We sell science kits online to parents and school clubs, and lose margin on broken parcels and on kits that come back wrongly built. We want a wooden walking beast kit: a small table-top animal that the customer builds, and that walks by motor.

1. Volume is 20,000 kits a year. Factory cost, packed and without cells, is to stay under US$6.
2. The kit ships in a letterbox carton, 250 x 180 x 35 mm outside, and survives a 1 m drop in it.
3. It weighs at most 120 g without cells.
4. Built, it goes in the clubs' storage tray, 210 x 110 x 130 mm inside, with wires and switch in any position.
5. Builders aged 12 and up finish it in a two-hour session with small hand tools. Any soldering or gluing is done before it reaches them.
6. No piece may exist in left-hand and right-hand forms.
7. It runs on two AA cells (3 V), which the customer buys. Children prise cells out with up to 15 N; nothing may come loose.
8. It stands by itself and walks on a smooth desk at 50 mm/s or more.
9. Children will hold the legs while it runs. Design for twice the drive's stall torque without breakage.
10. Where a piece needs its own tooling, we'd like it to serve later kits too. Those turn cranks on plain 2 mm shafts.

The maker is a general toy and model factory with wood, plastics, print and packing departments and a toolroom. It buys metal parts, rubber goods, springs and electrical units from regional suppliers.

**Design reasoning**

**What the carton, the tray and the children ask for**

The carton rules out a ready-built body. The kit has to be loose pieces, with nothing much over 30 mm thick. Wood then means plywood cut by laser, 3 mm thick, or 6 mm where a leg's pins are pressed in. It needs no tooling, which suits the cost limit, and flat pieces stack.

With two cells of about 0.5 N together, the beast weighs about 1.55 N, so standing loads are small. Hands set the sizes: legs held against a stalled motor, a cell prised up with 15 N, and pieces pushed together by a twelve-year-old.

**Two legs and two wheels**

Four or six legs look more like an animal, but each leg adds six wooden pieces, four pins and their collars to a two-hour build. I use two legs in front, half a turn apart, and two free wheels behind. The tyres' centres are 43 mm either side of the middle, so one foot and two tyres make a broad triangle.

A foot carried round a plain circle would need a 25 mm circle for a 25 mm step, and the nose would bob 12.5 mm. An eight-bar leg on a 10 mm crank gives the same step, and the toe's height changes only about 4.5 mm while it is down. It lifts 8 mm on the way back. The nose still nods by about 2.9 degrees.

The foot's span is 34.5 mm and the front link is 23 mm, 57.5 in all. The knee and heel pins never get further apart than about 54.8 mm. That leaves 2.7 mm before the ankle would lock straight, and play in the eyes takes about 0.4 of it.

**One motor as the spine**

A motor for each leg would lose the half-turn phase. It would also add 30.5 g to an estimated 107 g, which breaks the 120 g limit. One 1:48 TT gear motor with a double-ended shaft drives both cranks. Its 18.8 mm case sets the distance between the two side plates, and two M2.5 bolts clamp all three.

On 3 V it turns at 90 rpm. Two 25 mm steps a turn at 1.5 turns a second give 75 mm/s, less what slip and load take. Walking is estimated to need 0.009 N m at most. The motor gives 0.013 continuously and 0.039 at stall.

**When a child holds the leg**

Twice the stall torque is 0.078 N m, or 7.8 N at the 10 mm crank. With a rod 15 degrees from dead centre that becomes 7.8 / sin 15° = 30 N. The outer rod acts 4.9 mm beyond the crank boss, so the pin sees 30 x 4.9 = 147 N mm. At 3 mm diameter that is 55 MPa. At 2 mm it would be 187 MPa, which leaves headed low-carbon steel little for the higher forces nearer dead centre. So the pins are 3 mm inside the links and step down to 2 mm only for the collars.

An eye in a 7.5 mm bar has 4.35 x 3 = 13 mm² of wood beside its 3.15 mm hole, so 30 N gives 2.3 MPa. At the hole's edge that is about 7, where basswood plywood bears some 30 along its face grain.

The pins need a deeper seat than that. With the foot held, the outer rod would press a heel pin into 3 mm plywood with about 46 MPa, more than basswood bears, and the leg's other pins would see about 25, still too much for its crossed plies. So the upper plates and feet are 6 mm thick. The rod then acts 7.9 mm from the middle of the heel pin's seat and gives about 15 MPa; the other pins, at 4.7 mm, see about 10. The plates are thicker all over, toward the body, because a seat added to one face would make left and right feet.

The crank wheels are moulded PP. Each sits 4.9 mm deep on the shaft's flats, where 0.078 N m gives a peak pressure of about 6 MPa. The screw in the shaft's end only keeps the wheel on. A second boss with a 1.9 mm bore grips a plain 2 mm shaft in the later kits.

A 5.1 mm boss for the crank pin, with a loose spacer on it, would be pressed at its ends with about 31 MPa, close to what PP bears. So this boss runs out 10.1 mm, up to the first rod, and sees about 7. The web round it takes 30 x 13.75 = 413 N mm. By a rough estimate a 1.6 mm web would see 30 to 50 MPa, so it is 2.5 mm thick and sees 12 to 20.

**Joints that can't be overtightened**

Screws and lock nuts would do for the leg joints, but a builder who tightens one clamps the leg. I use headed steel pins with a shoulder, closed by a push-on HDPE collar. The shoulder stops the collar and leaves 0.2 mm of end play for each layer. One collar serves all 14 places. It should go on with about 35 N, by thumb.

Links that cross lie in separate layers, starting 19.6, 25.8 and 29.0 mm from the middle. The crank pin is held from one side only, so the rods can sweep across the wheel's centre. Its knurl runs through the whole 10.1 mm boss, because no finger reaches behind the wheel while the collar goes on.

A single 3 mm ply is a short bearing for the shaft that carries both legs. Moulded PP brackets outside the plates give it 7.8 mm on each side, and a pilot centres each bracket in its plate.

**Where the cells sit**

Behind the motor, the 58 mm holder would be centred about 83 mm behind the shaft. The axle is at 54, so the cells would take weight off the feet, which need it to push. On top of the body the holder is centred at 44 mm and still loads the feet a little.

The holder is a bought unit with a knife switch. It stands on a glued riser on a plywood deck. Prising at its front wall puts 15 x 46.2 / 37 = 19 N on the front screw. The side plates rise in two ears that hook over the deck and take about 9 N each. The deck slides forward under them, and one rear screw locks it.

**Wheels, feet and wires**

The rear axle is 2 mm stainless wire running in the plywood struts. Two braces tie the struts together. PP hubs press on to the axle's ends, and TPE tyres stretch over the hubs. Die-cut, self-adhesive rubber pads on the toes grip the desk.

The red and black leads come soldered to the motor. They leave the holder's rear wall, loop behind the tail and run between the side plates. A cable tie on the tail piece takes any pull.

**Order of building and service**

The factory solders the leads, presses the crank pins into their wheels and glues the riser to the deck.

The builder screws a bracket to each side plate and closes the plates round the motor and the tail piece. The pivot shaft goes through both brackets before the bolts are tightened, so it lines up the two noses. Deck, braces and cranks follow. Each leg goes on link by link, and the wheels come last. Cells lift out without tools.

**Check against the brief**

The fuse called for under held legs is not yet in the model that follows. The kit can't be released until the fuse is in and the highest rod force is settled.

- Cost: not costed; pieces, tooling and packing have to be priced against the US$6 before release. Untooled plywood, one motor, headed pins and one collar for 14 places serve it.
- Carton: each piece fits; the thickest is a crank wheel with its pin pressed in, at 27 mm of the 35 outside. A packing layout has yet to show that all fit together. The drop is to be tested.
- Mass: about 107 g by estimate; to be weighed.
- Tray: met at about 185 x 98 x 113 mm in 210 x 110 x 130, with the lead loop, a leg at full reach and the switch upright.
- Two-hour build by hand: to be tested. The hubs need about 105 N, which means leaning on them against the table. The axle's collars have no shoulder and are set against a slip of card.
- No handed pieces: met. Some mistakes remain possible. The shaft's flats also let the cranks go on in step, and the two rods differ by only 4 mm. That stays open: rods and cranks need marks, which aren't in the model yet.
- Two AA cells, 3 V: met. The 15 N pull is to be tested, because the front screw relies on the riser's glue.
- Standing and 50 mm/s: 75 mm/s without slip or load; to be tested on a desk.
- Held legs: not met yet; to be tested once changed. At 15 degrees from dead centre the steel pins, the bars and the crank wheels hold by the sums above, but the plywood round the heel pins, at about 15 MPa, has little to spare. Nearer dead centre the rod force climbs further. The highest rod force has to be worked out, and the steel pins, their plywood seats, the bars, the crank wheels and the motor's acetal shaft checked against it. At about 50 N the heel pins' seats reach 25 MPa, which is too much; the feet need harder plywood or longer seats if the force comes near that. A stalled motor draws up to 1.2 A and there is no fuse; the switch is the only stop. The red lead must get a resettable fuse that carries the walking current and trips well below 1.2 A; its rating and the voltage it takes from the motor have to be worked out.
- Later kits: the crank's second boss takes their shafts, but whether its grip carries their torque has to be tested. The collars and hubs fit 2 mm shafts too. The pivot bracket, bored 3.15 mm, doesn't; its mould needs an exchangeable core pin.

One weakness is still to be mended: loose feet. A play of 0.15 mm in a 3 mm eye lets a link cock 2.9 degrees, an estimated 4 mm at the toe. The widest eye, with 0.23 mm, makes that 4.4 degrees and about 6 mm. The links must get thicker, or their eyes a closer fit.

design.py (build123d, millimetres) builds the pieces and their assembly, and ends with product, the parts list, where each made piece names the folder of its shop programs. Its other words: bodies: what moves as one, the first standing still; joins: how the copies of a body hold; joints: a tree, each at 0 in the pose drawn; holds_by: the pair that keeps a setting, or hand, or load; flexible: thin and springy; stops: copies that meet at the end of a range; loops: pins that close a linkage; rolls: how it runs on the floor; cables: drawn only; order: each copy with the way it comes from, and how far; show: about six seconds of the product at work; along: threaded on before the wire is fixed; in_place: wound, tied or threaded where it sits; carries: the load of its use; yearly: how many are made in a year; spec: the ratings, loads, sizes and flows of such a product; drives: what moves each axis; tolerances: datums, sizes and fits that matter, by piece. Part 1 of 2:

FILE: design.py
"""Wooden walking beast kit: two eight-bar legs on one gear motor, and two trailing wheels.

Body sizes run from the motor shaft: x to the tail, y to the right side, z up.
"""

from math import acos, asin, atan2, ceil, cos, degrees, dist, floor, hypot, radians, sin, tan

from build123d import *


# Sheet, pins and fits
PLY = 3  # basswood, sanded to 2.8 to 3.1
PLATE_T = 6  # the upper plates and feet, which seat the leg's pins; sanded to 5.8 to 6.1
SLOT_PLAY = 0.2
PIN_D = 2
JOURNAL_D = 3  # a leg's pins are thicker inside the links, and each collar is pushed home on that shoulder
RUN_PLAY, GRIP = 0.15, 0.1  # on the diameter; a moulded bore grips at both ends of its band
RUN_HOLE, TIGHT_HOLE, AXLE_HOLE = JOURNAL_D + RUN_PLAY, PIN_D - GRIP, PIN_D + 0.25
KNURL_L = 2.8  # a straight knurl under the head raises the journal by 0.2, and passes no other hole
KNURL_HOLE = JOURNAL_D - 0.02  # in plywood, where the knurl does the holding
END_PLAY = 0.2  # for each layer, set by the shoulder
LEAD_IN = 0.3
DRAFT, BORE_DRAFT = 1, 0.6
EDGE_R = 0.5

# TT gear motor, 1:48, to its data sheet
MOTOR_W, MOTOR_H = 18.8, 22.5
GEARBOX_NOSE, GEARBOX_END = -11.2, 25.8
NECK_END, NECK_W = 37.7, 17.2
CAN_END, CAN_D, CAN_W = 46, 20, 15
CAP_END, CAP_BOSS_END = 51, 53
STRAP_T, STRAP_W, HOOK_X = 0.7, 7, 32.5
TAG_Y, TAG_Z, TAG_L = 4.5, 5, 3
SHAFT_D, SHAFT_FLATS, SHAFT_L, FLAT_L = 5.4, 3.6, 36.8, 7.5
SHAFT_BORE, GEAR_D, GEAR_W = 1.9, 15, 4
NOSE_R, LUG, LUG_T, LUG_HOLE = 4.5, 5, 2.5, 2.6
HOOK_L, HOOK_W, HOOK_H = 2.5, 4, 1.5
PIP_X, PIP_D, PIP_H = 11, 4, 2
SEAM_W = 0.3
MOUNT_X, MOUNT_PITCH, MOUNT_D = 20.6, 17.5, 3
MOUNT_HOLES = [(MOUNT_X, MOUNT_PITCH / 2), (MOUNT_X, -MOUNT_PITCH / 2)]

# Side plates
BODY_H = 23
NOSE_X, TAIL_X = -61.5, 78.5
SIDE_IN = MOTOR_W / 2
SIDE_OUT = SIDE_IN + PLY
SIDE_Y = SIDE_IN + PLY / 2
SHAFT_HOLE, PIP_HOLE = 8, PIP_D + 0.8
BOLT_HOLE, WASHER_T, NUT_FLATS = 2.7, 0.5, 5  # M2.5
WINDOW_X, WINDOW_STEP, WINDOW_END = 30, 41, 54
WINDOW_FRONT_H, WINDOW_REAR_H = 12.5, 10
AXLE = (54, -46.5)
STRUT_W, STRUT_ROOT_R = 15, 1.5
TAB_W = 6
EAR_X, EAR_END, EAR_R = 17, 24.5, 5
EAR_REACH, EAR_BITE = 3.5, 0.05  # the ear hooks over the deck, under the holder

# Braces, tail piece and deck
BRACE_W, BRACE_H, BRACE_R, BRACE_Z = 30, 15, 2, -30
TIE_SPAN = BODY_H / 2 - PLY / 2  # between the two pieces that a tie screw draws onto the side plates
TIE_DRAW = 0.3  # the sleeve is short by this much, so that the screw grips the side plates first
SLEEVE_D, SLEEVE_BORE, SLEEVE_L = 6, 3, TIE_SPAN - TIE_DRAW
BRACE_X = TIE_SPAN / 2 + PLY / 2
CROSS_X, CROSS_L = 67, 18
LEAD_D = 1.2
ZIP_X, ZIP_W, ZIP_T, ZIP_SLOT = 71.5, 2.5, 1, 3  # the cable tie on the tail piece
ZIP_R, ZIP_HEAD = PLY / 2 + LEAD_D, (4.5, 4.5, 3.5)
ZIP_BRIDGE = 4.5
DECK_X, DECK_L = 18.5, 50
DECK_TOP = BODY_H / 2 + PLY

# Holder for two AA cells with its knife switch; the kit comes without cells
HOLDER_X, HOLDER_L, HOLDER_W, HOLDER_H = 15, 58, 33, 14
HOLDER_WALL, HOLDER_FLOOR, HOLDER_SEAT = 1.3, 1.2, 0.9
FLUTE_W, FLUTE_DEPTH, FLUTE_Z = 2.8, 0.4, 6
HOLDER_PITCH, HOLDER_HOLE = 37, 3.7  # the holder's mounting holes
BAND_H, LIP_H, LIP_L, LIP_X = 7, 12.5, 16, 16
CELL_D, CELL_Y, CELL_Z = 14.5, 7.4, 8.2  # AA, IEC LR6
RIVET_D, SHOULDER_D, RIVET_HEAD_D, CONTACT_T = 2.5, 3.2, 4.4, 0.4
SPRING_L, SPRING_TURNS, SPRING_WIRE, SPRING_BASE_R, SPRING_TIP_R = 9, 4, 0.65, 3.8, 2
BLADE_L, BLADE_W, KNIFE_EDGE, BLADE_OPEN = 24.5, 6, 1.2, 21
BLADE_SHUT = degrees(asin((SHOULDER_D / 2 + KNIFE_EDGE) / (2 * CELL_Y)))
RISER_L, RISER_W, RISER_R = 49, 18, 2  # the holder stands on a riser
HOLDER_Z = DECK_TOP + PLY
HOLDER_MID = HOLDER_X + HOLDER_L / 2
FRONT_SCREW_X, REAR_SCREW_X = HOLDER_MID - HOLDER_PITCH / 2, HOLDER_MID + HOLDER_PITCH / 2
END_FACE = HOLDER_L / 2 - HOLDER_WALL

# Leg linkage. The foot's span is longer than the arm, which keeps the ankle 2.7 short of dead centre; the play of the eyes takes 0.4 of that.
CRANK_R, CRANK_ANGLE = 10, 67
PIVOT = (-37.5, -6.5)
UPPER_ROD, LOWER_ROD, HANGER = 37, 41, 23
ARM, ARM_ANGLE, FOOT_SPAN = 32.5, 90, 34.5
BAR_W = 7.5

# Upper plate: a curved back, two hollow edges and a window
BACK_R, HOLLOW_R, RIM_W = 60, 55, 6.3
HOLLOW_OFFSET, BACK_DROP, BACK_START = 2.8, 1.8, (1.5 - ARM, 0.8)
OPENING = [(-20.5, 5.5), (-5, 5), (-5, 20.5)]

# Foot plate, from its ankle pin
TOE, TOE_FRONT, TOE_BACK, TOE_R = (34.5, -30), (33, -34.5), (38, -32.5), 1.8
SHIN_R, CALF_R = 62, 45
FOOT_TOP, SHIN_START, CALF_START = 1.5, (0, -2.5), (FOOT_SPAN + 3, 0)
PAD_D, PAD_T = 10, 2

# Pins, shafts, collars and spacers
JOINT_PIN_L, HEEL_PIN_L, CRANK_PIN_L = 16, 17, 25
PIN_HEAD_D, PIN_HEAD_H, SHOULDER_BREAK = 4.5, 0.9, 0.15
PIVOT_SHAFT_L, AXLE_L = 80, 90
COLLAR_D, COLLAR_H = 5.6, 3.8
MOUTH_D, MOUTH_L = 2.15, 1.1  # a collar grips on a short land between two lead-ins, and goes on by thumb
SPACER_D, SPACER_BORE, SPACER_L = 5.5, 3.3, 2

# Pivot bracket
BRACKET_T, BRACKET_TOP_R, BRACKET_END_R = 5, 3, 2.5
BRACKET_SCREWS = (10, 15)
BRACKET_BOSS_D = 6.5
PILOT_D, PILOT_L = 5.5, 2.8  # centres the bracket in the side plate
CORE_AT, CORE_L, CORE_W, CORE_FLOOR = 5.8, 4.4, 2.2, 1.7
FORM_D, FORM_L, FORM_CLEAR, FORM_PILOT = 2.2, 8, 2.4, 1.7  # thread-forming screw for plastics

# Layers of a leg, as distances from the middle of the body to each inner face
PLATE_Y = SIDE_OUT + BRACKET_T + SPACER_L + END_PLAY
LINK_Y = PLATE_Y + PLATE_T + END_PLAY
ROD_Y = LINK_Y + PLY + END_PLAY
OUTER_Y = ROD_Y + PLY + END_PLAY

# Crank wheel
CRANK_D, CRANK_W, CRANK_Y = 38, 4, 15.5
CRANK_WEB, CRANK_RIM = 2.5, 2
CRANK_HUB_D, CRANK_HUB_IN, CRANK_HUB_H, CRANK_BOSS_D = 8.5, 2, 5.1, 6
CRANK_BOSS_H = LINK_Y - END_PLAY - CRANK_Y  # the crank pin's boss runs out to the upper rod
CRANK_KNURL_L = CRANK_BOSS_H  # the crank pin is knurled through its whole boss, which takes the collar's push
SPARE_THROW, SPARE_ANGLE, SPARE_BOSS_D = 8.5, 90, 5
WEB_HOLE_D, WEB_HOLE_R, WEB_HOLE_ANGLES = 2.5, 14, (150, 260)
SOCKET_D, SOCKET_FLATS = 5.3, 3.6  # TT motor wheel socket

# Rear wheel
WHEEL_D, WHEEL_W, WHEEL_Y = 30, 11.5, 37.5
BARREL_D, BARREL_L, FACE_D, HUB_WALL = 26, 9, 22, 1.2
BEAD_W, BEAD_H = 1, 0.6  # the tyre's bead closes behind the hub's barrel
LIP_R, DISH, SPOKES = 10, 2.7, 6
SPOKE_H = (0.5, 1.5)  # at the root and at the lip
WIDE_ROOT, WIDE_WAIST, WIDE_MOUTH = 2.2, (6, 19), 13  # radius, radius and angle, half angle
FORK_ROOT, FORK_MOUTH = 5.2, 11
HUB_BOSS_D, HUB_BOSS_Z = 4.2, 2
INNER_SHOULDER, OUTER_SHOULDER = 1.2, 2.2
TYRE_STRETCH, TREAD_DEPTH, TREAD_W, TREAD_PITCH, TREAD_BLOCKS = 0.6, 0.3, 0.6, 2.5, 36

BOTTOM = (Align.CENTER, Align.CENTER, Align.MIN)
LEFT, RIGHT = -1, 1


def polar(radius, angle, centre=(0, 0)):
    return centre[0] + radius * cos(radians(angle)), centre[1] + radius * sin(radians(angle))


def heading(a, b):
    return degrees(atan2(b[1] - a[1], b[0] - a[0]))


def apex(a, from_a, b, from_b, hand):
    """The third corner of a triangle on a and b; hand 1 puts it left of the line from a to b."""
    base = dist(a, b)
    corner = degrees(acos((from_a**2 + base**2 - from_b**2) / (2 * from_a * base)))
    return polar(from_a, heading(a, b) + hand * corner, a)


def leg_points(crank_angle):
    """The pins of one leg in the body's side view."""
    crank = polar(CRANK_R, crank_angle)
    top = apex(PIVOT, ARM, crank, UPPER_ROD, 1)
    heel = apex(PIVOT, HANGER, crank, LOWER_ROD, -1)
    knee = polar(ARM, heading(PIVOT, top) + ARM_ANGLE, PIVOT)
    ankle = apex(knee, HANGER, heel, FOOT_SPAN, -1)
    toe = polar(hypot(*TOE), heading(ankle, heel) + heading((0, 0), TOE), ankle)
    return {"crank": crank, "pivot": PIVOT, "top": top, "knee": knee, "heel": heel, "ankle": ankle, "toe": toe}


def pitch_on(toe):
    """How far the nose is raised when this toe's pad and the tyres are on the floor."""
    return heading(toe, AXLE) - degrees(asin((WHEEL_D - PAD_D) / 2 / dist(toe, AXLE)))


# Place, outside, height and bore
CRANK_BOSSES = [((CRANK_R, 0), CRANK_BOSS_D, CRANK_BOSS_H, JOURNAL_D - GRIP), (polar(SPARE_THROW, SPARE_ANGLE), SPARE_BOSS_D, CRANK_HUB_H, TIGHT_HOLE)]

# The cranks stand half a turn apart
CRANKS = {LEFT: CRANK_ANGLE, RIGHT: CRANK_ANGLE + 180}
LEGS = {side: leg_points(angle) for side, angle in CRANKS.items()}

# It stands on both tyres and the right foot
PITCH = pitch_on(LEGS[RIGHT]["toe"])
RIDE_H = WHEEL_D / 2 + AXLE[0] * sin(radians(PITCH)) - AXLE[1] * cos(radians(PITCH))
BODY = Location((0, 0, RIDE_H), (0, PITCH, 0))
HOLDER = BODY * Location((HOLDER_MID, 0, HOLDER_Z))


# Plywood pieces: each lies about its own middle plane


def make_side_plate():
    ear_top, tip = HOLDER_Z - SLOT_PLAY, EAR_END + EAR_REACH
    # The hook's underside is a ramp, which wedges the deck down as it slides forward
    with BuildSketch() as ear:
        Polygon((EAR_X, 0), (EAR_END, 0), (EAR_END, DECK_TOP - EAR_BITE), (tip, DECK_TOP + LEAD_IN), (tip, ear_top), (EAR_X, ear_top), align=None)
        fillet(ear.vertices().group_by(Axis.Y)[-1].sort_by(Axis.X)[0], EAR_R)
        fillet(ear.vertices().group_by(Axis.X)[-1], EDGE_R)
    with BuildPart() as plate:
        with BuildSketch() as outline:
            with Locations(((NOSE_X + TAIL_X) / 2, 0)):
                SlotOverall(TAIL_X - NOSE_X, BODY_H)
            with Locations((AXLE[0], AXLE[1] / 2)):
                SlotCenterToCenter(-AXLE[1], STRUT_W, rotation=90)
            fillet([v for v in outline.vertices() if abs(v.Y + BODY_H / 2) < 0.01 and abs(v.X - AXLE[0]) < STRUT_W], STRUT_ROOT_R)
            add(ear.sketch)
            # The braces are let into the strut, each on a tab
            with Locations((AXLE[0], BRACE_Z)):
                with GridLocations(2 * BRACE_X, 0, 2, 1):
                    Rectangle(PLY, BRACE_H + 2 * SLOT_PLAY, mode=Mode.SUBTRACT)
                Rectangle(STRUT_W, TAB_W)
            with Locations((WINDOW_X, 0)):
                Rectangle(WINDOW_STEP - WINDOW_X, WINDOW_FRONT_H, align=(Align.MIN, Align.CENTER), mode=Mode.SUBTRACT)
                Rectangle(WINDOW_END - WINDOW_X, WINDOW_REAR_H, align=(Align.MIN, Align.CENTER), mode=Mode.SUBTRACT)
            # The deck screw draws the tail piece up against the top of its slot
            with Locations((CROSS_X, -SLOT_PLAY / 2)):
                Rectangle(TAB_W + SLOT_PLAY, PLY + SLOT_PLAY, mode=Mode.SUBTRACT)
        extrude(amount=PLY / 2, both=True)
        Hole(SHAFT_HOLE / 2)
        with Locations((PIP_X, 0)):
            Hole(PIP_HOLE / 2)
        with Locations(*MOUNT_HOLES):
            Hole(BOLT_HOLE / 2)
        with Locations(AXLE):
            Hole(AXLE_HOLE / 2)
        with Locations(PIVOT):
            Hole((PILOT_D + RUN_PLAY) / 2)
        with Locations(*[(PIVOT[0], PIVOT[1] + rise) for rise in BRACKET_SCREWS]):
            Hole(FORM_CLEAR / 2)
    return plate.part


def make_brace():
    with BuildPart() as piece:
        with BuildSketch():
            RectangleRounded(BRACE_W, BRACE_H, BRACE_R)
            with GridLocations(2 * SIDE_Y, 0, 2, 1):
                Rectangle(PLY + SLOT_PLAY, TAB_W + SLOT_PLAY, mode=Mode.SUBTRACT)
        extrude(amount=PLY / 2, both=True)
        Hole(BOLT_HOLE / 2)
    return piece.part


def make_tail_piece():
    """Its grain and its x run across the body, and its y to the tail."""
    with BuildPart() as piece:
        with BuildSketch():
            Rectangle(2 * SIDE_IN, CROSS_L)
            Rectangle(2 * SIDE_OUT, TAB_W)
            # The cable tie goes through two slots and binds both leads to the bridge between them
            with Locations((0, ZIP_X - CROSS_X)), GridLocations(ZIP_BRIDGE + ZIP_SLOT, 0, 2, 1):
                Rectangle(ZIP_SLOT, ZIP_SLOT, mode=Mode.SUBTRACT)
        extrude(amount=PLY / 2, both=True)
        with Locations((0, REAR_SCREW_X - CROSS_X)):
            Hole(BOLT_HOLE / 2)
    return piece.part


def make_deck():
    """Its tongue lies between the side plates' ears, and its shoulders stop against them."""
    tongue = EAR_END - DECK_X
    with BuildPart() as deck:
        with BuildSketch() as outline:
            Rectangle(DECK_L, 2 * SIDE_IN - SLOT_PLAY, align=(Align.MIN, Align.CENTER))
            chamfer(outline.vertices().group_by(Axis.X)[0], 1)
            with Locations((tongue, 0)):
                Rectangle(DECK_L - tongue, 2 * SIDE_OUT, align=(Align.MIN, Align.CENTER))
            with Locations((FRONT_SCREW_X - DECK_X, 0)):
                RegularPolygon((NUT_FLATS + SLOT_PLAY) / 2, 6, major_radius=False, mode=Mode.SUBTRACT)  # keeps the holder's nut from turning
        extrude(amount=PLY / 2, both=True)
        with Locations((REAR_SCREW_X - DECK_X, 0)):
            Hole(BOLT_HOLE / 2)
    return deck.part


def make_riser():
    """Glued face to face on the deck with wood glue, so that the holder's front nut holds it down to the deck."""
    with BuildPart() as riser:
        with BuildSketch():
            RectangleRounded(RISER_L, RISER_W, RISER_R)
        extrude(amount=PLY / 2, both=True)
        with GridLocations(HOLDER_PITCH, 0, 2, 1):
            Hole(BOLT_HOLE / 2)
    return riser.part


def bar(length):
    with BuildPart() as piece:
        with BuildSketch():
            SlotCenterPoint((length / 2, 0), (length, 0), BAR_W)
        extrude(amount=PLY / 2, both=True)
        with Locations((0, 0), (length, 0)):
            Hole(RUN_HOLE / 2)
    return piece.part


def make_upper_rod():
    return bar(UPPER_ROD)


def make_lower_rod():
    return bar(LOWER_ROD)


def make_hanging_link():
    return bar(HANGER)


def make_upper_plate():
    """Pivot at the origin, knee pin on -x, top pin above."""
    knee, top = (-ARM, 0), polar(ARM, 180 - ARM_ANGLE)
    corners = [(-ARM, -HOLLOW_OFFSET), (0, -HOLLOW_OFFSET), (HOLLOW_OFFSET, 0), (top[0] + HOLLOW_OFFSET, top[1]), (top[0], top[1] - BACK_DROP), BACK_START]
    with BuildPart() as plate:
        with BuildSketch():
            with BuildLine():
                RadiusArc(corners[0], corners[1], HOLLOW_R)
                Line(corners[1], corners[2])
                RadiusArc(corners[2], corners[3], HOLLOW_R)
                Line(corners[3], corners[4])
                RadiusArc(corners[4], corners[5], -BACK_R)
                Line(corners[5], corners[0])
            make_face()
            with Locations((0, 0), knee, top):
                Circle(BAR_W / 2)
        extrude(amount=PLATE_T / 2, both=True)
        with BuildSketch() as opening:
            with BuildLine():
                RadiusArc(OPENING[0], OPENING[1], HOLLOW_R + RIM_W)
                RadiusArc(OPENING[1], OPENING[2], HOLLOW_R + RIM_W)
                RadiusArc(OPENING[2], OPENING[0], RIM_W - BACK_R)
            make_face()
            fillet(opening.vertices(), 0.4)
        extrude(amount=PLATE_T, both=True, mode=Mode.SUBTRACT)
        Hole(RUN_HOLE / 2)
        with Locations(knee, top):
            Hole(KNURL_HOLE / 2)
    return plate.part


def make_foot_plate():
    """Ankle pin at the origin, heel pin on +x, toe below."""
    with BuildPart() as plate:
        with BuildSketch() as outline:
            with BuildLine():
                Polyline(SHIN_START, (0, FOOT_TOP), (FOOT_SPAN, FOOT_TOP), CALF_START)
                RadiusArc(CALF_START, TOE_BACK, -CALF_R)
                Line(TOE_BACK, TOE_FRONT)
                RadiusArc(TOE_FRONT, SHIN_START, -SHIN_R)
            make_face()
            fillet(outline.vertices().sort_by(Axis.Y)[:2], TOE_R)
            with Locations((0, 0), (FOOT_SPAN, 0)):
                Circle(BAR_W / 2)
        extrude(amount=PLATE_T / 2, both=True)
        with Locations((0, 0), (FOOT_SPAN, 0)):
            Hole(KNURL_HOLE / 2)
    return plate.part


# Moulded pieces: z points outward, away from the body


def make_collar():
    with BuildPart() as collar:
        with BuildSketch():
            Circle(COLLAR_D / 2)
        extrude(amount=COLLAR_H, taper=DRAFT)
        fillet(collar.edges().sort_by(Axis.Z)[-1], EDGE_R)
        with BuildSketch(Plane.XZ):
            bore, mouth = TIGHT_HOLE / 2, MOUTH_D / 2
            Polygon((0, 0), (mouth, 0), (bore, MOUTH_L), (bore, COLLAR_H - MOUTH_L), (mouth, COLLAR_H), (0, COLLAR_H), align=None)
        revolve(axis=Axis.Z, mode=Mode.SUBTRACT)
    return collar.part


def make_pivot_bracket():
    """Carries the pivot shaft outside the nose; the shaft is at the origin."""
    top = (0, BRACKET_SCREWS[-1])
    flank = degrees(asin((BRACKET_TOP_R - BRACKET_END_R) / top[1]))
    upper = [polar(BRACKET_TOP_R, angle, top) for angle in (-flank, 90, 180 + flank)]
    lower = [polar(BRACKET_END_R, angle) for angle in (180 + flank, 270, -flank)]
    with BuildPart() as bracket:
        with BuildSketch():
            with BuildLine():
                ThreePointArc(*upper)
                Line(upper[-1], lower[0])
                ThreePointArc(*lower)
                Line(lower[-1], upper[0])
            make_face()
        extrude(amount=BRACKET_T, taper=DRAFT)
        with BuildSketch():
            Circle(BRACKET_BOSS_D / 2)
        extrude(amount=BRACKET_T, taper=DRAFT)
        with BuildSketch():
            Circle(PILOT_D / 2)
        extrude(amount=-PILOT_L, taper=DRAFT)
        chamfer(bracket.edges().sort_by(Axis.Z)[0], LEAD_IN)
        # Cored from the back for an even wall
        with BuildSketch():
            with Locations((0, CORE_AT)):
                SlotOverall(CORE_L, CORE_W, rotation=90)
        extrude(amount=BRACKET_T - CORE_FLOOR, taper=DRAFT, mode=Mode.SUBTRACT)
        # The bore is closest at the outer face, next to the leg
        with BuildSketch(Plane.XZ):
            close, wide = RUN_HOLE / 2, RUN_HOLE / 2 + (BRACKET_T + PILOT_L) * tan(radians(BORE_DRAFT))
            Polygon((0, -PILOT_L), (wide + LEAD_IN, -PILOT_L), (wide, LEAD_IN - PILOT_L), (close, BRACKET_T - LEAD_IN), (close + LEAD_IN, BRACKET_T), (0, BRACKET_T), align=None)
        revolve(axis=Axis.Z, mode=Mode.SUBTRACT)
        with Locations(*[(0, rise) for rise in BRACKET_SCREWS]):
            Hole(FORM_PILOT / 2)
        chamfer(bracket.edges(Select.LAST).filter_by(GeomType.CIRCLE).group_by(Axis.Z)[0], LEAD_IN)
    return bracket.part


def make_crank_wheel():
    """The crank pin's boss is on +x; a second boss takes a plain shaft in the maker's other kits."""
    socket_end = SHAFT_L / 2 - CRANK_Y
    with BuildPart() as wheel:
        with BuildSketch():
            Circle(CRANK_D / 2)
        extrude(amount=CRANK_W, taper=DRAFT)
        with BuildSketch(Plane.XY.offset(CRANK_W)):
            Circle(CRANK_D / 2 - CRANK_RIM)
        extrude(amount=CRANK_WEB - CRANK_W, taper=DRAFT, mode=Mode.SUBTRACT)
        fillet(wheel.edges().filter_by(GeomType.CIRCLE).group_by(Axis.Z)[-1], EDGE_R)
        for place, outside, height in [((0, 0), CRANK_HUB_D, CRANK_HUB_H), *[boss[:3] for boss in CRANK_BOSSES]]:
            with BuildSketch(Plane.XY.offset(CRANK_WEB)):
                with Locations(place):
                    Circle(outside / 2)
            extrude(amount=height - CRANK_WEB, taper=DRAFT)
        fillet(wheel.edges().filter_by_position(Axis.Z, CRANK_WEB - 0.01, CRANK_WEB + 0.01), EDGE_R)
        with BuildSketch():
            Circle(CRANK_HUB_D / 2)
        extrude(amount=-CRANK_HUB_IN, taper=DRAFT)
        # Socket on the shaft's two flats, with a tapered way in
        with BuildSketch() as socket:
            Circle(SOCKET_D / 2)
            Rectangle(SOCKET_D, SOCKET_FLATS, mode=Mode.INTERSECT)
        extrude(amount=socket_end, mode=Mode.SUBTRACT)
        extrude(socket.sketch, amount=-CRANK_HUB_IN, taper=-DRAFT, mode=Mode.SUBTRACT)
        chamfer(wheel.faces().sort_by(Axis.Z)[0].inner_wires()[0].edges(), LEAD_IN)
        Hole(FORM_CLEAR / 2)  # for the screw into the shaft's end
        # The maker presses the crank pin in from the back, up to its head
        for place, _, _, bore in CRANK_BOSSES:
            with Locations(place):
                Hole(bore / 2)
            chamfer(wheel.edges(Select.LAST).filter_by(GeomType.CIRCLE).group_by(Axis.Z)[0], LEAD_IN)
        with Locations(*[polar(WEB_HOLE_R, angle) for angle in WEB_HOLE_ANGLES]):
            Hole(WEB_HOLE_D / 2)
    return wheel.part


def hub_face(root_drop=0.0, lip_drop=0.0):
    """The dished face of the hub from the axis out to the lip, or a level under it."""
    root = WHEEL_W - DISH - root_drop
    return [(0, root), (HUB_BOSS_D / 2, root), (LIP_R, WHEEL_W - 0.5 - lip_drop)]


def spoke_pockets():
    """Six forked spokes: a wide pocket between each two, and a narrow one in each fork."""
    reach, fork = LIP_R - 0.2, 180 / SPOKES
    mouth, waist = polar(reach, WIDE_MOUTH), polar(*WIDE_WAIST)
    tines = polar(reach, fork + FORK_MOUTH), polar(reach, fork - FORK_MOUTH)
    with BuildSketch() as wide:
        with BuildLine():
            RadiusArc(mouth, (mouth[0], -mouth[1]), reach)
            Polyline(mouth, waist, (WIDE_ROOT, 0), (waist[0], -waist[1]), (mouth[0], -mouth[1]))
        make_face()
        fillet(wide.vertices().group_by(Axis.X)[1], 4)
        fillet(wide.vertices().sort_by(Axis.X)[0], 0.7)
    with BuildSketch() as narrow:
        with BuildLine():
            RadiusArc(*tines, reach)
            Polyline(tines[0], polar(FORK_ROOT, fork), tines[1])
        make_face()
        fillet(narrow.vertices().sort_by(Axis.X)[0], 0.4)
    with BuildPart() as pockets:
        with BuildSketch():
            with PolarLocations(0, SPOKES):
                add([wide.sketch, narrow.sketch])
        extrude(amount=WHEEL_W)
        with BuildSketch(Plane.XZ):
            Polygon(*hub_face(*SPOKE_H), (LIP_R, WHEEL_W), (0, WHEEL_W), align=None)
        revolve(axis=Axis.Z, mode=Mode.INTERSECT)
    return pockets.part


def make_wheel_hub():
    lean = tan(radians(DRAFT))
    bore_r, step_z = BARREL_D / 2 - HUB_WALL, BARREL_L - HUB_WALL
    shoulder = (bore_r - (step_z - BEAD_W) * lean, step_z)
    _, web_root, web_edge = hub_face(*(height + HUB_WALL for height in SPOKE_H))
    inside = [(0, HUB_BOSS_Z), (HUB_BOSS_D / 2 - 0.1, HUB_BOSS_Z), web_root, web_edge, (LIP_R + 0.3, step_z), shoulder, (bore_r, BEAD_W)]
    outside = [(BARREL_D / 2, BEAD_W), (BARREL_D / 2 - (BARREL_L - BEAD_W) * lean, BARREL_L), (FACE_D / 2, BARREL_L), (FACE_D / 2, WHEEL_W), (LIP_R, WHEEL_W)]
    with BuildPart() as hub:
        with BuildSketch(Plane.XZ) as section:
            Polygon(*inside, *outside, *reversed(hub_face()), align=None)
            fillet([v for v in section.vertices() if any(dist((v.X, v.Y), corner) < 0.01 for corner in (web_root, web_edge, shoulder))], 0.4)
        revolve(axis=Axis.Z)
        add(spoke_pockets(), mode=Mode.SUBTRACT)
        with Locations(Plane(origin=(0, 0, HUB_BOSS_Z), z_dir=(0, 0, -1))):
            CounterSinkHole(TIGHT_HOLE / 2, TIGHT_HOLE / 2 + LEAD_IN, AXLE_L / 2 - WHEEL_Y - HUB_BOSS_Z, 90)
    return hub.part


def make_tyre():
    """As moulded: it is stretched over the hub."""
    radius, seat, lip = WHEEL_D / 2, (BARREL_D - TYRE_STRETCH) / 2, (FACE_D - TYRE_STRETCH) / 2
    with BuildPart() as tyre:
        with BuildSketch(Plane.XZ) as section:
            Polygon(
                (seat - BEAD_H, 0), (radius, 0), (radius, WHEEL_W), (lip, WHEEL_W), (lip, BARREL_L),
                (seat - (BARREL_L - BEAD_W) * tan(radians(DRAFT)), BARREL_L), (seat, BEAD_W), (seat - BEAD_H, BEAD_W), align=None,
            )
            fillet(section.vertices().group_by(Axis.X)[-1].sort_by(Axis.Y)[0], INNER_SHOULDER)
            fillet(section.vertices().group_by(Axis.X)[-1].sort_by(Axis.Y)[-1], OUTER_SHOULDER)
            with Locations((radius, WHEEL_W / 2)), GridLocations(0, TREAD_PITCH, 1, 3):
                Rectangle(2 * TREAD_DEPTH, TREAD_W, mode=Mode.SUBTRACT)
        revolve(axis=Axis.Z)
        # Cross grooves in both shoulders
        for z in (0, WHEEL_W):
            with Locations((0, 0, z)), PolarLocations(radius, TREAD_BLOCKS):
                Box(2 * TREAD_DEPTH, TREAD_W, WHEEL_W - 2 * TREAD_PITCH, mode=Mode.SUBTRACT)
    return tyre.part


# Pins, shafts, tubes and pads


def shoulder_pin(journal, length):
    """The head bears on z = 0, and the collar on the journal's end. The knurl is left plain."""
    with BuildPart() as pin:
        Cylinder(JOURNAL_D / 2, journal, align=BOTTOM)
        chamfer(pin.edges().sort_by(Axis.Z)[-1], SHOULDER_BREAK)
        Cylinder(PIN_D / 2, length, align=BOTTOM)
        chamfer(pin.edges().sort_by(Axis.Z)[-1], LEAD_IN)
        with Locations((0, 0, -PIN_HEAD_H)):
            Cylinder(PIN_HEAD_D / 2, PIN_HEAD_H, align=BOTTOM)
        fillet(pin.edges().sort_by(Axis.Z)[0], 0.3)
    return pin.part


def make_joint_pin():
    """Fast in a plate; one link turns on it."""
    return shoulder_pin(ROD_Y - PLATE_Y, JOINT_PIN_L)


def make_heel_pin():
    """Fast in the foot plate; the rear link and the lower rod turn on it."""
    return shoulder_pin(OUTER_Y - PLATE_Y, HEEL_PIN_L)


def make_crank_pin():
    """Fast in the crank wheel; both rods turn on it."""
    return shoulder_pin(OUTER_Y - CRANK_Y, CRANK_PIN_L)


def make_pivot_shaft():
    """About its middle, with a shoulder for each collar."""
    with BuildPart() as shaft:
        Cylinder(JOURNAL_D / 2, 2 * ROD_Y)
        chamfer(shaft.edges().filter_by(GeomType.CIRCLE), SHOULDER_BREAK)
        Cylinder(PIN_D / 2, PIVOT_SHAFT_L)
        circles = shaft.edges().filter_by(GeomType.CIRCLE).sort_by(Axis.Z)
        chamfer([circles[0], circles[-1]], LEAD_IN)
    return shaft.part


def make_rear_axle():
    """Plain wire: the hubs bottom on its ends, and its collars are slid up to a slip of card on each strut."""
    with BuildPart() as axle:
        Cylinder(PIN_D / 2, AXLE_L)
        chamfer(axle.edges().filter_by(GeomType.CIRCLE), LEAD_IN)
    return axle.part


def tube(outside, bore, length):
    with BuildPart() as piece:
        Cylinder(outside / 2, length, align=BOTTOM)
        Hole(bore / 2)
    return piece.part


def moulded_tube(outside, bore, length):
    with BuildPart() as piece:
        with BuildSketch():
            Circle(outside / 2)
        extrude(amount=length, taper=DRAFT)
        Hole(bore / 2)
        chamfer(piece.edges(Select.LAST).filter_by(GeomType.CIRCLE), LEAD_IN)
    return piece.part


def make_spacer():
    return moulded_tube(SPACER_D, SPACER_BORE, SPACER_L)


def make_sleeve():
    """Stops a tie screw that is overtightened before the plywood cracks."""
    return moulded_tube(SLEEVE_D, SLEEVE_BORE, SLEEVE_L)


def make_foot_pad():
    with BuildPart() as pad:
        Cylinder(PAD_D / 2, PAD_T, align=BOTTOM)
    return pad.part


def make_cable_tie():
    """As drawn tight and trimmed, about an axis along x; the ratchet is left out."""
    with BuildPart() as tie:
        with BuildSketch(Plane.YZ):
            Circle(ZIP_R + ZIP_T)
            Circle(ZIP_R, mode=Mode.SUBTRACT)
        extrude(amount=ZIP_W / 2, both=True)
        with Locations((0, 0, ZIP_R)):
            Box(*ZIP_HEAD, align=BOTTOM)
    return tie.part


# Bought gear motor, drawn about its output shaft in the body's directions


def flatted(x0, x1, diameter, width):
    """A round body with two flats, lying along x."""
    with BuildPart() as piece:
        with BuildSketch(Plane.YZ.offset(x0)):
            Circle(diameter / 2)
            Rectangle(width, diameter, mode=Mode.INTERSECT)
        extrude(amount=x1 - x0)
    return piece.part


def make_gearbox_case():
    with BuildPart() as case:
        with BuildSketch(Plane.XZ) as side:
            with Locations((GEARBOX_NOSE, 0)):
                Rectangle(GEARBOX_END - GEARBOX_NOSE, MOTOR_H, align=(Align.MIN, Align.CENTER))
            fillet(side.vertices().group_by(Axis.X)[0], NOSE_R)
        extrude(amount=MOTOR_W / 2, both=True)
        # The seam between the case's halves, and the pip on one of them
        with Locations((GEARBOX_NOSE, 0, MOTOR_H / 2), (GEARBOX_NOSE, 0, -MOTOR_H / 2)):
            Box(GEARBOX_END - GEARBOX_NOSE, SEAM_W, 2 * SEAM_W, align=(Align.MIN, Align.CENTER, Align.CENTER), mode=Mode.SUBTRACT)
        with BuildSketch(Plane.XZ.offset(MOTOR_W / 2)):
            with Locations((PIP_X, 0)):
                Circle(PIP_D / 2)
        extrude(amount=PIP_H)
        add(flatted(GEARBOX_END, NECK_END, MOTOR_H - 0.1, NECK_W))
        with BuildSketch(Plane.XZ) as lug:
            with Locations((GEARBOX_NOSE, 0)):
                Rectangle(LUG, LUG, align=(Align.MAX, Align.CENTER))
            fillet(lug.vertices().group_by(Axis.X)[0], 2)
            with Locations((GEARBOX_NOSE - LUG / 2, 0)):
                Circle(LUG_HOLE / 2, mode=Mode.SUBTRACT)
        extrude(amount=LUG_T / 2, both=True)
        with Locations((HOOK_X, 0, 0)):
            Box(HOOK_L, NECK_W + 2 * HOOK_H, HOOK_W)
        with Locations(Plane.XZ):
            Hole(SHAFT_D / 2 + 0.05)
            with Locations(*MOUNT_HOLES):
                Hole(MOUNT_D / 2)
        Cylinder(GEAR_D / 2 + 0.5, GEAR_W + 0.2, rotation=(90, 0, 0), mode=Mode.SUBTRACT)
    return case.part


def make_output_shaft():
    """Along z; its last gear is a plain disc inside the case."""
    with BuildPart() as shaft:
        Cylinder(SHAFT_D / 2, SHAFT_L)
        with GridLocations(0, SHAFT_FLATS + 2, 1, 2), Locations((0, 0, SHAFT_L / 2), (0, 0, -SHAFT_L / 2)):
            Box(SHAFT_D, 2, 2 * FLAT_L, mode=Mode.SUBTRACT)
        Cylinder(GEAR_D / 2, GEAR_W)
        with Locations((0, 0, SHAFT_L / 2), (0, 0, -SHAFT_L / 2)):
            Cylinder(SHAFT_BORE / 2, 2 * FLAT_L, mode=Mode.SUBTRACT)
    return shaft.part


def make_motor_can():
    return flatted(NECK_END, CAN_END, CAN_D, CAN_W)


def make_motor_cap():
    with BuildPart() as cap:
        add(flatted(CAN_END, CAP_END, CAN_D, CAN_W))
        add(flatted(CAP_END, CAP_BOSS_END, 10, 9))
    return cap.part


def make_motor_strap():
    """Hooks on both sides of the neck and holds the motor in."""
    start, inner = HOOK_X - 3, NECK_W / 2
    path = [(start, inner), (CAP_END - 1, inner), (CAP_BOSS_END, inner - 3)]
    back = [(CAP_BOSS_END + STRAP_T, inner - 2.7), (CAP_END - 0.7, inner + STRAP_T), (start, inner + STRAP_T)]
    with BuildPart() as strap:
        with BuildSketch():
            Polygon(*path, (CAP_BOSS_END, 0), (CAP_BOSS_END + STRAP_T, 0), *back, align=None)
            mirror(about=Plane.XZ)
        extrude(amount=STRAP_W / 2, both=True)
        with Locations((HOOK_X, 0, 0)):
            Box(HOOK_L, 2 * MOTOR_W, HOOK_W, mode=Mode.SUBTRACT)
    return strap.part


def make_motor_tag():
    with BuildPart() as tag:
        Box(TAG_L, 2.4, 0.3, align=(Align.MIN, Align.CENTER, Align.CENTER))
        with Locations((TAG_L - 1.1, 0)):
            Hole(0.5)
    return tag.part


# Bought cell holder, drawn about the middle of its underside


def make_holder_shell():
    bay = CELL_D / 2 + 0.05
    with BuildPart() as shell:
        # Side walls whose lips lean in over the cells
        with BuildSketch(Plane.YZ) as section:
            RectangleRounded(HOLDER_W, 2 * LIP_H + 4, 7.5)
            with Locations((0, LIP_H / 2)):
                Rectangle(HOLDER_W, LIP_H, mode=Mode.INTERSECT)
            with GridLocations(2 * CELL_Y, 0, 2, 1), Locations((0, CELL_Z)):
                Circle(bay, mode=Mode.SUBTRACT)
            with Locations((0, HOLDER_FLOOR + 2)):
                Rectangle(2 * CELL_Y, HOLDER_H, align=(Align.CENTER, Align.MIN), mode=Mode.SUBTRACT)
        extrude(amount=END_FACE, both=True)
        with BuildSketch(Plane.XZ) as wall:
            Rectangle(HOLDER_L, BAND_H, align=(Align.CENTER, Align.MIN))
            with GridLocations(2 * LIP_X, 0, 2, 1), Locations((0, BAND_H)):
                Trapezoid(LIP_L, LIP_H - BAND_H, 80, align=(Align.CENTER, Align.MIN))
            fillet(wall.vertices().group_by(Axis.Y)[-1], 1)
        extrude(amount=HOLDER_W, both=True, mode=Mode.INTERSECT)
        for x in (-HOLDER_L / 2, END_FACE):
            with BuildSketch(Plane.YZ.offset(x)) as end:
                Rectangle(HOLDER_W, HOLDER_H, align=(Align.CENTER, Align.MIN))
                fillet(end.vertices().group_by(Axis.Y)[-1], 3)
                with GridLocations(2 * CELL_Y, 0, 2, 1), Locations((0, CELL_Z)):
                    Circle(RIVET_D / 2, mode=Mode.SUBTRACT)
            extrude(amount=HOLDER_WALL)
        # A flute between the rivets of each end wall
        with Locations((0, 0, FLUTE_Z)), GridLocations(HOLDER_L, 0, 2, 1):
            Box(2 * FLUTE_DEPTH, FLUTE_W, HOLDER_H, align=BOTTOM, mode=Mode.SUBTRACT)
        with GridLocations(HOLDER_PITCH, 0, 2, 1):
            Hole(HOLDER_HOLE / 2)
            with Locations((0, 0, HOLDER_SEAT)):
                Cylinder(3, HOLDER_H, align=BOTTOM, mode=Mode.SUBTRACT)
    return shell.part


def make_contact_rivet():
    """Through an end wall: z = 0 is the wall's outer face, where the split end curls over."""
    with BuildPart() as rivet:
        with BuildSketch():
            with PolarLocations(1.9, 6):
                Circle(0.9)
            Circle(1.9)
        extrude(amount=CONTACT_T)
        z = 0
        for diameter, length in ((RIVET_D, HOLDER_WALL), (SHOULDER_D, CONTACT_T), (RIVET_D, CONTACT_T), (RIVET_HEAD_D, CONTACT_T)):
            z -= length
            with Locations((0, 0, z)):
                Cylinder(diameter / 2, length, align=BOTTOM)
        Hole(0.7)
    return rivet.part


def make_contact_plate():
    return tube(BLADE_W, RIVET_D, CONTACT_T)


def make_cell_spring():
    """At its free length; a cell shortens it to 3. The switch blade wedges behind the eye of the front one."""
    cone = degrees(atan2(SPRING_TIP_R - SPRING_BASE_R, SPRING_L))
    with BuildPart() as spring:
        with BuildLine() as coil:
            Helix(SPRING_L / SPRING_TURNS, SPRING_L, SPRING_BASE_R, center=(0, 0, SPRING_WIRE * 0.6), cone_angle=cone)
        with BuildSketch(Plane(origin=coil.line @ 0, z_dir=coil.line % 0)):
            Circle(SPRING_WIRE / 2)
        sweep(path=coil.line, is_frenet=True)
        add(tube(2 * SPRING_BASE_R, RIVET_D, CONTACT_T))  # the eye under the rivet's head
    return spring.part


def make_switch_blade():
    """Turns on its rivet at the origin; the finger tab is bent off the free end."""
    with BuildPart() as blade:
        with BuildSketch():
            Circle(BLADE_W / 2)
            Polygon((0, -KNIFE_EDGE), (BLADE_L - 6, -KNIFE_EDGE), (BLADE_L - 3, -BLADE_W / 2), (BLADE_L, -BLADE_W / 2), (BLADE_L, BLADE_W / 2), (0, BLADE_W / 2), align=None)
            Circle(SHOULDER_D / 2, mode=Mode.SUBTRACT)
        extrude(amount=CONTACT_T)
        with BuildSketch(Plane.YZ.offset(BLADE_L - CONTACT_T)) as tab:
            Rectangle(BLADE_W, BLADE_W, align=(Align.CENTER, Align.MAX))
            fillet(tab.vertices().group_by(Axis.Y)[0], 2.5)
        extrude(amount=CONTACT_T)
    return blade.part


# Standard fasteners: the head bears on z = 0


def pan_screw(d, length, head_d, head_h):
    with BuildPart() as screw:
        Cylinder(d / 2, length, align=(Align.CENTER, Align.CENTER, Align.MAX))
        Cylinder(head_d / 2, head_h, align=BOTTOM)
        fillet(screw.edges().sort_by(Axis.Z)[-1], head_h / 2)
        with Locations((0, 0, head_h)), PolarLocations(0, 2, angular_range=180):
            Box(d, d / 4, head_h, mode=Mode.SUBTRACT)
    return screw.part


def make_motor_bolt():
    return pan_screw(2.5, 30, 5, 2.1)


def make_bracket_screw():
    return pan_screw(FORM_D, FORM_L, 4, 1.6)


def make_crank_screw():
    return make_bracket_screw()


def make_holder_screw():
    return pan_screw(2.5, 6, 5, 2.1)


def make_deck_screw():
    return pan_screw(2.5, 25, 5, 2.1)


def make_brace_screw():
    """Button head."""
    with BuildPart() as screw:
        with BuildSketch(Plane.XZ):
            with BuildLine():
                Polyline((0.95, 1.4), (0, 1.4), (0, -20), (1.25, -20), (1.25, 0), (2.35, 0), (2.35, 0.2))
                RadiusArc((2.35, 0.2), (0.95, 1.4), -2.7)
            make_face()
        revolve(axis=Axis.Z)
        with BuildSketch(Plane.XY.offset(1.4)):
            RegularPolygon(0.75, 6, major_radius=False)
        extrude(amount=-0.9, mode=Mode.SUBTRACT)
    return screw.part


def make_washer():
    return tube(6, BOLT_HOLE, WASHER_T)


def make_holder_nut():
    with BuildPart() as nut:
        with BuildSketch():
            RegularPolygon(NUT_FLATS / 2, 6, major_radius=False)
        extrude(amount=2)
        Hole(1.25)
    return nut.part


def make_lock_nut():
    """The nylon ring is drawn in one with the nut."""
    with BuildPart() as nut:
        Cylinder(2.35, 2.75, align=BOTTOM)
        fillet(nut.edges().sort_by(Axis.Z)[-1], 0.35)
        add(make_holder_nut())
        Hole(1.25)
    return nut.part


# Places


def flat(side, y, point=(0, 0), angle=0, thick=PLY):
    """A plywood piece in the side view, its inner face y from the middle."""
    return BODY * Location((point[0], side * (y + thick / 2), point[1]), (90, 0, angle))


def link(side, y, start, end, thick=PLY):
    """A plywood piece of a leg, from one of its pins toward another."""
    leg = LEGS[side]
    return flat(side, y, leg[start], heading(leg[start], leg[end]), thick)


def outward(side, y, point=(0, 0), angle=0):
    """A round piece whose z points away from the middle, starting y from it."""
    x, z = polar(1, angle)
    return BODY * Plane(origin=(point[0], side * y, point[1]), x_dir=(x, 0, z), z_dir=(0, side, 0)).location


def across(x, z, way):
    """A piece that stands across the body, its z along way x."""
    return BODY * Plane(origin=(x, 0, z), x_dir=(0, way, 0), z_dir=(way, 0, 0)).location


def on_wall(end, side, depth, way):
    """On the axis of one cell, depth inside the outer face of the holder's front (-1) or rear (1) wall."""
    return HOLDER * Plane(origin=(end * (HOLDER_L / 2 - depth), side * CELL_Y, CELL_Z), x_dir=(0, -1, 0), z_dir=(way, 0, 0)).location


def spot(x, y, z):
    """A point of the body as it stands on the floor."""
    return tuple((BODY * Location((x, y, z))).position)


def pin_spot(side, name, y):
    x, z = LEGS[side][name]
    return spot(x, side * y, z)

SIDES = (LEFT, RIGHT)
BLADE = on_wall(-1, RIGHT, HOLDER_WALL + CONTACT_T, -1) * Location((0, 0, 0), (0, 0, BLADE_OPEN))

if __name__ == "__main__":
    side_plate, brace, upper_plate, foot_plate = make_side_plate(), make_brace(), make_upper_plate(), make_foot_plate()
    upper_rod, lower_rod, hanging_link = make_upper_rod(), make_lower_rod(), make_hanging_link()
    bracket, crank_wheel, hub, tyre = make_pivot_bracket(), make_crank_wheel(), make_wheel_hub(), make_tyre()
    collar, spacer, sleeve, pad = make_collar(), make_spacer(), make_sleeve(), make_foot_pad()
    joint_pin, heel_pin, crank_pin = make_joint_pin(), make_heel_pin(), make_crank_pin()
    bolt, washer, lock_nut = make_motor_bolt(), make_washer(), make_lock_nut()
    bracket_screw, crank_screw = make_bracket_screw(), make_crank_screw()
    rivet, contact, spring, tag = make_contact_rivet(), make_contact_plate(), make_cell_spring(), make_motor_tag()
    plus_poles, minus_poles = [(-1, RIGHT), (1, LEFT)], [(-1, LEFT), (1, RIGHT)]
    assembly = Compound(children=[
        *[flat(s, SIDE_IN) * side_plate for s in SIDES],  # Side plate
        BODY * Location((CROSS_X, 0, 0), (0, 0, -90)) * make_tail_piece(),  # Tail piece-1
        BODY * Location((ZIP_X, 0, 0)) * make_cable_tie(),  # Cable tie-1
        BODY * Location((DECK_X, 0, DECK_TOP - PLY / 2)) * make_deck(),  # Deck-1
        *[across(AXLE[0] + end * BRACE_X, BRACE_Z, end) * brace for end in (-1, 1)],  # Brace
        across(AXLE[0] - BRACE_X - PLY / 2, BRACE_Z, -1) * make_brace_screw(),  # Brace screw-1
        across(AXLE[0] - TIE_SPAN / 2, BRACE_Z, 1) * sleeve,  # Sleeve-1
        BODY * Location((REAR_SCREW_X, 0, PLY / 2)) * sleeve,  # Sleeve-2
        BODY * make_gearbox_case(),  # Gearbox case-1
        outward(LEFT, 0, angle=CRANK_ANGLE) * make_output_shaft(),  # Output shaft-1
        BODY * make_motor_can(),  # Motor can-1
        BODY * make_motor_cap(),  # Motor cap-1
        BODY * make_motor_strap(),  # Motor strap-1
        *[BODY * Location((CAP_END, TAG_Y, z)) * tag for z in (TAG_Z, -TAG_Z)],  # Motor tag
        *[outward(LEFT, SIDE_OUT, hole) * washer for hole in MOUNT_HOLES],  # Washer
        *[outward(LEFT, SIDE_OUT + WASHER_T, hole) * bolt for hole in MOUNT_HOLES],  # Motor bolt
        *[outward(RIGHT, SIDE_OUT, hole) * lock_nut for hole in MOUNT_HOLES],  # Lock nut
        across(AXLE[0] + BRACE_X + PLY / 2, BRACE_Z, 1) * lock_nut,  # Lock nut-3
        BODY * Location((REAR_SCREW_X, 0, -PLY / 2), (180, 0, 0)) * washer,  # Washer-3
        BODY * Location((REAR_SCREW_X, 0, -PLY / 2 - WASHER_T), (180, 0, 0)) * lock_nut,  # Lock nut-4
        BODY * Location((HOLDER_MID, 0, DECK_TOP + PLY / 2)) * make_riser(),  # Riser-1
        BODY * Location((FRONT_SCREW_X, 0, DECK_TOP), (180, 0, 0)) * make_holder_nut(),  # Holder nut-1
        HOLDER * make_holder_shell(),  # Holder shell-1
        *[on_wall(end, s, 0, end) * rivet for end in (-1, 1) for s in SIDES],  # Contact rivet
        *[on_wall(end, s, HOLDER_WALL + CONTACT_T, -end) * contact for end, s in plus_poles],  # Contact plate
        *[on_wall(end, s, HOLDER_WALL + CONTACT_T, -end) * spring for end, s in minus_poles],  # Cell spring
        BLADE * make_switch_blade(),  # Switch blade-1
        BODY * Location((FRONT_SCREW_X, 0, HOLDER_Z + HOLDER_SEAT)) * make_holder_screw(),  # Holder screw-1
        BODY * Location((REAR_SCREW_X, 0, HOLDER_Z + HOLDER_SEAT)) * make_deck_screw(),  # Deck screw-1
        *[outward(s, SIDE_OUT, PIVOT, 90 + 90 * s) * bracket for s in SIDES],  # Pivot bracket
        *[outward(-s, -SIDE_IN, (PIVOT[0], PIVOT[1] + rise)) * bracket_screw for s in SIDES for rise in BRACKET_SCREWS],  # Bracket screw
        outward(LEFT, 0, PIVOT) * make_pivot_shaft(),  # Pivot shaft-1
        *[outward(s, CRANK_Y, angle=CRANKS[s]) * crank_wheel for s in SIDES],  # Crank wheel
        *[outward(s, CRANK_Y + CRANK_HUB_H) * crank_screw for s in SIDES],  # Crank screw
        *[outward(s, CRANK_Y, LEGS[s]["crank"]) * crank_pin for s in SIDES],  # Crank pin
        *[outward(s, SIDE_OUT + BRACKET_T, PIVOT) * spacer for s in SIDES],  # Spacer
        *[flat(s, PLATE_Y, PIVOT, heading(LEGS[s]["knee"], PIVOT), PLATE_T) * upper_plate for s in SIDES],  # Upper plate
        *[link(s, PLATE_Y, "ankle", "heel", PLATE_T) * foot_plate for s in SIDES],  # Foot plate
        *[link(s, LINK_Y, "knee", "ankle") * hanging_link for s in SIDES],  # Hanging link
        *[link(s, LINK_Y, "pivot", "heel") * hanging_link for s in SIDES],  # Hanging link
        *[link(s, LINK_Y, "crank", "top") * upper_rod for s in SIDES],  # Upper rod
        *[link(s, ROD_Y, "crank", "heel") * lower_rod for s in SIDES],  # Lower rod
        *[outward(s, PLATE_Y + PLATE_T, LEGS[s]["toe"]) * pad for s in SIDES],  # Foot pad
        *[outward(s, PLATE_Y, LEGS[s][name]) * joint_pin for name in ("top", "knee", "ankle") for s in SIDES],  # Joint pin
        *[outward(s, PLATE_Y, LEGS[s]["heel"]) * heel_pin for s in SIDES],  # Heel pin
        *[outward(s, ROD_Y, LEGS[s][name]) * collar for name in ("top", "knee", "ankle") for s in SIDES],  # Collar
        *[outward(s, OUTER_Y, LEGS[s][name]) * collar for name in ("heel", "crank") for s in SIDES],  # Collar
        *[outward(s, ROD_Y, PIVOT) * collar for s in SIDES],  # Collar
        *[outward(s, SIDE_OUT + END_PLAY, AXLE) * collar for s in SIDES],  # Collar
        outward(LEFT, 0, AXLE) * make_rear_axle(),  # Rear axle-1
        *[outward(s, WHEEL_Y, AXLE) * hub for s in SIDES],  # Wheel hub
        *[outward(s, WHEEL_Y, AXLE) * tyre for s in SIDES],  # Tyre
    ])

GEAR_MOTOR = "TT gear motor 1:48, double shaft, 3 V 0.15 A 90 rpm"
CELL_HOLDER = "battery holder 2 x AA 3 V with knife switch"


def wood(folder):
    return {"folder": folder, "material": "plywood", "finish": "plywood"}


def eyes(*places):
    """The kerf is set on a fit sample before each lot."""
    return {"features": [{"at": [x, y, 0], "size": [-0.08, 0.08]} for x, y in places]}


def tight_bore(x, z):
    """The core pin is ground to size on the first shots, and the bore is gauged in each lot."""
    return {"features": [{"at": [x, 0, z], "size": [-0.035, 0.035]}]}


def headed(folder):
    return {"folder": folder, "material": "cold-heading steel C10C", "finish": "nickel"}


def forming_screw(finish):
    thread = {"male": True, "d": FORM_D, "pitch": -0.98, "from": [0, 0, 0], "to": [0, 0, -FORM_L]}
    return {"bought": f"thread-forming screw for plastics {FORM_D} x {FORM_L}, pan head, blunt end", "material": "bolt steel 23MnB4", "finish": finish, "threads": [thread]}


def copy(name, side, pair=0):
    """Copies are numbered in pairs, left before right."""
    return f"{name}-{2 * pair + (1 if side == LEFT else 2)}"


def copies(name, count):
    return [f"{name}-{n + 1}" for n in range(count)]


def way(x, y, z):
    """A direction of the body as it stands on the floor."""
    return tuple(Vector(x, y, z).rotate(Axis.Y, PITCH))


HAND = {LEFT: "left", RIGHT: "right"}
TOP, KNEE, ANKLE, HEEL, ON_CRANK, ON_PIVOT, ON_AXLE = range(7)
TOE_PAIRS = [(leg_points(crank)["toe"], leg_points(crank + 180)["toe"]) for crank in range(180)]
BOTH_DOWN = min(TOE_PAIRS, key=lambda toes: abs(pitch_on(toes[0]) - pitch_on(toes[1])))
TRAVEL = 2 * dist(*BOTH_DOWN)  # two steps to a turn of the crank
ACROSS, UP, DOWN = (0, 1, 0), way(0, 0, 1), way(0, 0, -1)
MOTOR_PARTS = ["Gearbox case-1", "Output shaft-1", "Motor can-1", "Motor cap-1", "Motor strap-1", *copies("Motor tag", 2)]
HOLDER_PARTS = ["Holder shell-1", "Switch blade-1", *copies("Contact rivet", 4), *copies("Contact plate", 2), *copies("Cell spring", 2)]


def leg_pin(s, pair):
    return copy("Heel pin", s) if pair == HEEL else copy("Joint pin", s, pair)


def leg_bodies(s):
    def pins(*pairs):
        return [name for pair in pairs for name in (leg_pin(s, pair), copy("Collar", s, pair))]

    return {
        f"{HAND[s]} upper plate": [copy("Upper plate", s), *pins(TOP, KNEE)],
        f"{HAND[s]} foot": [copy("Foot plate", s), copy("Foot pad", s), *pins(ANKLE, HEEL)],
        f"{HAND[s]} front link": [copy("Hanging link", s)],
        f"{HAND[s]} rear link": [copy("Hanging link", s, 1)],
        f"{HAND[s]} upper rod": [copy("Upper rod", s)],
        f"{HAND[s]} lower rod": [copy("Lower rod", s)],
    }


def swing(s, moving, base=None):
    """The range through which the crank swings one line of a leg against another, or against the frame."""
    def angle(leg):
        return heading(leg[moving[0]], leg[moving[1]]) - (heading(leg[base[0]], leg[base[1]]) if base else 0)

    turns = [(angle(LEGS[s]) - angle(leg_points(crank)) + 180) % 360 - 180 for crank in range(360)]
    return [floor(min(turns)), ceil(max(turns))]


def leg_joints(s):
    def hinge(name, on, moves, pin, y, **more):
        return {"name": f"{HAND[s]} {name}", "type": "hinge", "on": on, "moves": f"{HAND[s]} {moves}", "at": pin_spot(s, pin, y + PLY / 2), "axis": ACROSS, **more}

    thigh, rear_link = ("pivot", "knee"), ("pivot", "heel")
    return [
        hinge("hip", "frame", "upper plate", "pivot", PLATE_Y, range=swing(s, thigh)),
        hinge("rear link pivot", "frame", "rear link", "pivot", LINK_Y, range=swing(s, rear_link)),
        hinge("upper rod eye", "crank", "upper rod", "crank", LINK_Y),
        hinge("lower rod eye", "crank", "lower rod", "crank", ROD_Y),
        hinge("knee", f"{HAND[s]} upper plate", "front link", "knee", LINK_Y, range=swing(s, ("knee", "ankle"), thigh)),
        hinge("heel", f"{HAND[s]} rear link", "foot", "heel", LINK_Y, range=swing(s, ("heel", "ankle"), rear_link)),
    ]


def leg_loops(s):
    closing = (("upper rod", "upper plate", "top", LINK_Y), ("lower rod", "foot", "heel", ROD_Y), ("front link", "foot", "ankle", LINK_Y))
    return [{"between": [f"{HAND[s]} {a}", f"{HAND[s]} {b}"], "at": pin_spot(s, pin, y + PLY / 2), "axis": ACROSS} for a, b, pin, y in closing]


def side_joins(s):
    pressed = [
        *[(leg_pin(s, pair), copy("Upper plate", s)) for pair in (TOP, KNEE)],
        *[(leg_pin(s, pair), copy("Foot plate", s)) for pair in (ANKLE, HEEL)],
        *[(copy("Collar", s, pair), leg_pin(s, pair)) for pair in (TOP, KNEE, ANKLE, HEEL)],
        (copy("Crank wheel", s), "Output shaft-1"),
        (copy("Crank pin", s), copy("Crank wheel", s)),
        (copy("Collar", s, ON_CRANK), copy("Crank pin", s)),
        (copy("Collar", s, ON_PIVOT), "Pivot shaft-1"),
        (copy("Collar", s, ON_AXLE), "Rear axle-1"),
        (copy("Wheel hub", s), "Rear axle-1"),
        (copy("Tyre", s), copy("Wheel hub", s)),
    ]
    return [[a, b, "press"] for a, b in pressed] + [[copy("Foot pad", s), copy("Foot plate", s), "glue"]]  # the pad is self-adhesive


def put(names, source, travel):
    return {"put": names, "from": source, "travel": travel}


def side_wall_steps(s):
    screws = copies("Bracket screw", 4)[:2] if s == LEFT else copies("Bracket screw", 4)[2:]
    steps = [{"put": [copy("Side plate", s)]}, put([copy("Pivot bracket", s)], (0, s, 0), 10), put(screws, (0, -s, 0), 10)]
    return [{"group": f"{HAND[s]} wall", "steps": steps}, put([f"@{HAND[s]} wall"], (0, s, 0), 25)]


def wheel_steps(s):
    out = (0, s, 0)
    return [
        put([copy("Collar", s, ON_AXLE)], out, 40),
        {"group": f"{HAND[s]} wheel", "steps": [{"put": [copy("Wheel hub", s)]}, put([copy("Tyre", s)], out, 15)]},
        put([f"@{HAND[s]} wheel"], out, 15),
    ]


def leg_steps(s):
    """One link at a time. A collar is pinched home against its pin's head or the crank wheel, or with the pivot shaft's far end on the table."""
    out, inward = (0, s, 0), (0, -s, 0)
    hand = HAND[s]
    return [
        {"group": f"{hand} crank", "steps": [{"put": [copy("Crank wheel", s)]}, put([copy("Crank pin", s)], inward, 30)]},
        put([f"@{hand} crank"], out, 15),
        put([copy("Crank screw", s)], out, 12),
        put([copy("Spacer", s)], out, 30),
        {"group": f"{hand} thigh", "steps": [{"put": [copy("Upper plate", s)]}, put([leg_pin(s, TOP), leg_pin(s, KNEE)], inward, 20)]},
        put([f"@{hand} thigh"], out, 25),
        put([copy("Upper rod", s)], out, 20),
        put([copy("Collar", s, TOP)], out, 15),
        put([copy("Hanging link", s, 1)], out, 20),
        put([copy("Collar", s, ON_PIVOT)], out, 15),
        put([copy("Hanging link", s)], out, 15),
        put([copy("Collar", s, KNEE)], out, 15),
        {"group": f"{hand} foot", "steps": [
            {"put": [copy("Foot plate", s)]},
            put([leg_pin(s, ANKLE), leg_pin(s, HEEL)], inward, 20),
            put([copy("Foot pad", s)], out, 10),
        ]},
        put([f"@{hand} foot"], inward, 12),
        put([copy("Collar", s, ANKLE)], out, 15),
        put([copy("Lower rod", s)], out, 15),
        put([copy("Collar", s, HEEL), copy("Collar", s, ON_CRANK)], out, 15),
    ]


def lead(colour, side, level, loop):
    """From a rear rivet of the holder, in a loop behind the tail, through the tie over (1) or under (-1) the tail piece, to a tag of the motor."""
    start = ((HOLDER_X + HOLDER_L + CONTACT_T, side * CELL_Y, HOLDER_Z + CELL_Z - 1.5), (1, 0, -0.7))
    z = level * (PLY + LEAD_D) / 2
    inside = [(CROSS_X + CROSS_L / 2, 0, z), (ZIP_X, 0, z), (REAR_SCREW_X, TAG_Y, z + level), (CAP_END + TAG_L, TAG_Y, level * TAG_Z)]
    path = [start, *loop, *[(at, (-1, 0, 0)) for at in inside]]
    return {"d": LEAD_D, "finish": f"{colour} plastic", "through": [["frame", spot(*at), way(*toward)] for at, toward in path]}


product = {
    "name": "Wooden walking beast kit (toy walking robot)",
    "yearly": 20000,
    "pieces": {
        "Side plate": wood("side_plate"),
        "Tail piece": wood("tail_piece"),
        "Deck": wood("deck"),
        "Riser": wood("riser"),
        "Brace": wood("brace"),
        "Upper plate": wood("upper_plate"),
        "Foot plate": wood("foot_plate"),
        "Hanging link": wood("hanging_link"),
        "Upper rod": wood("upper_rod"),
        "Lower rod": wood("lower_rod"),
        "Pivot bracket": {"folder": "pivot_bracket", "material": "PP", "finish": "white plastic"},
        "Crank wheel": {"folder": "crank_wheel", "material": "PP", "finish": "black plastic"},
        "Collar": {"folder": "collar", "material": "HDPE", "finish": "#f58220 plastic"},
        "Wheel hub": {"folder": "wheel_hub", "material": "PP", "finish": "#c0141e plastic"},
        "Tyre": {"folder": "tyre", "material": "TPE", "finish": "black rubber"},
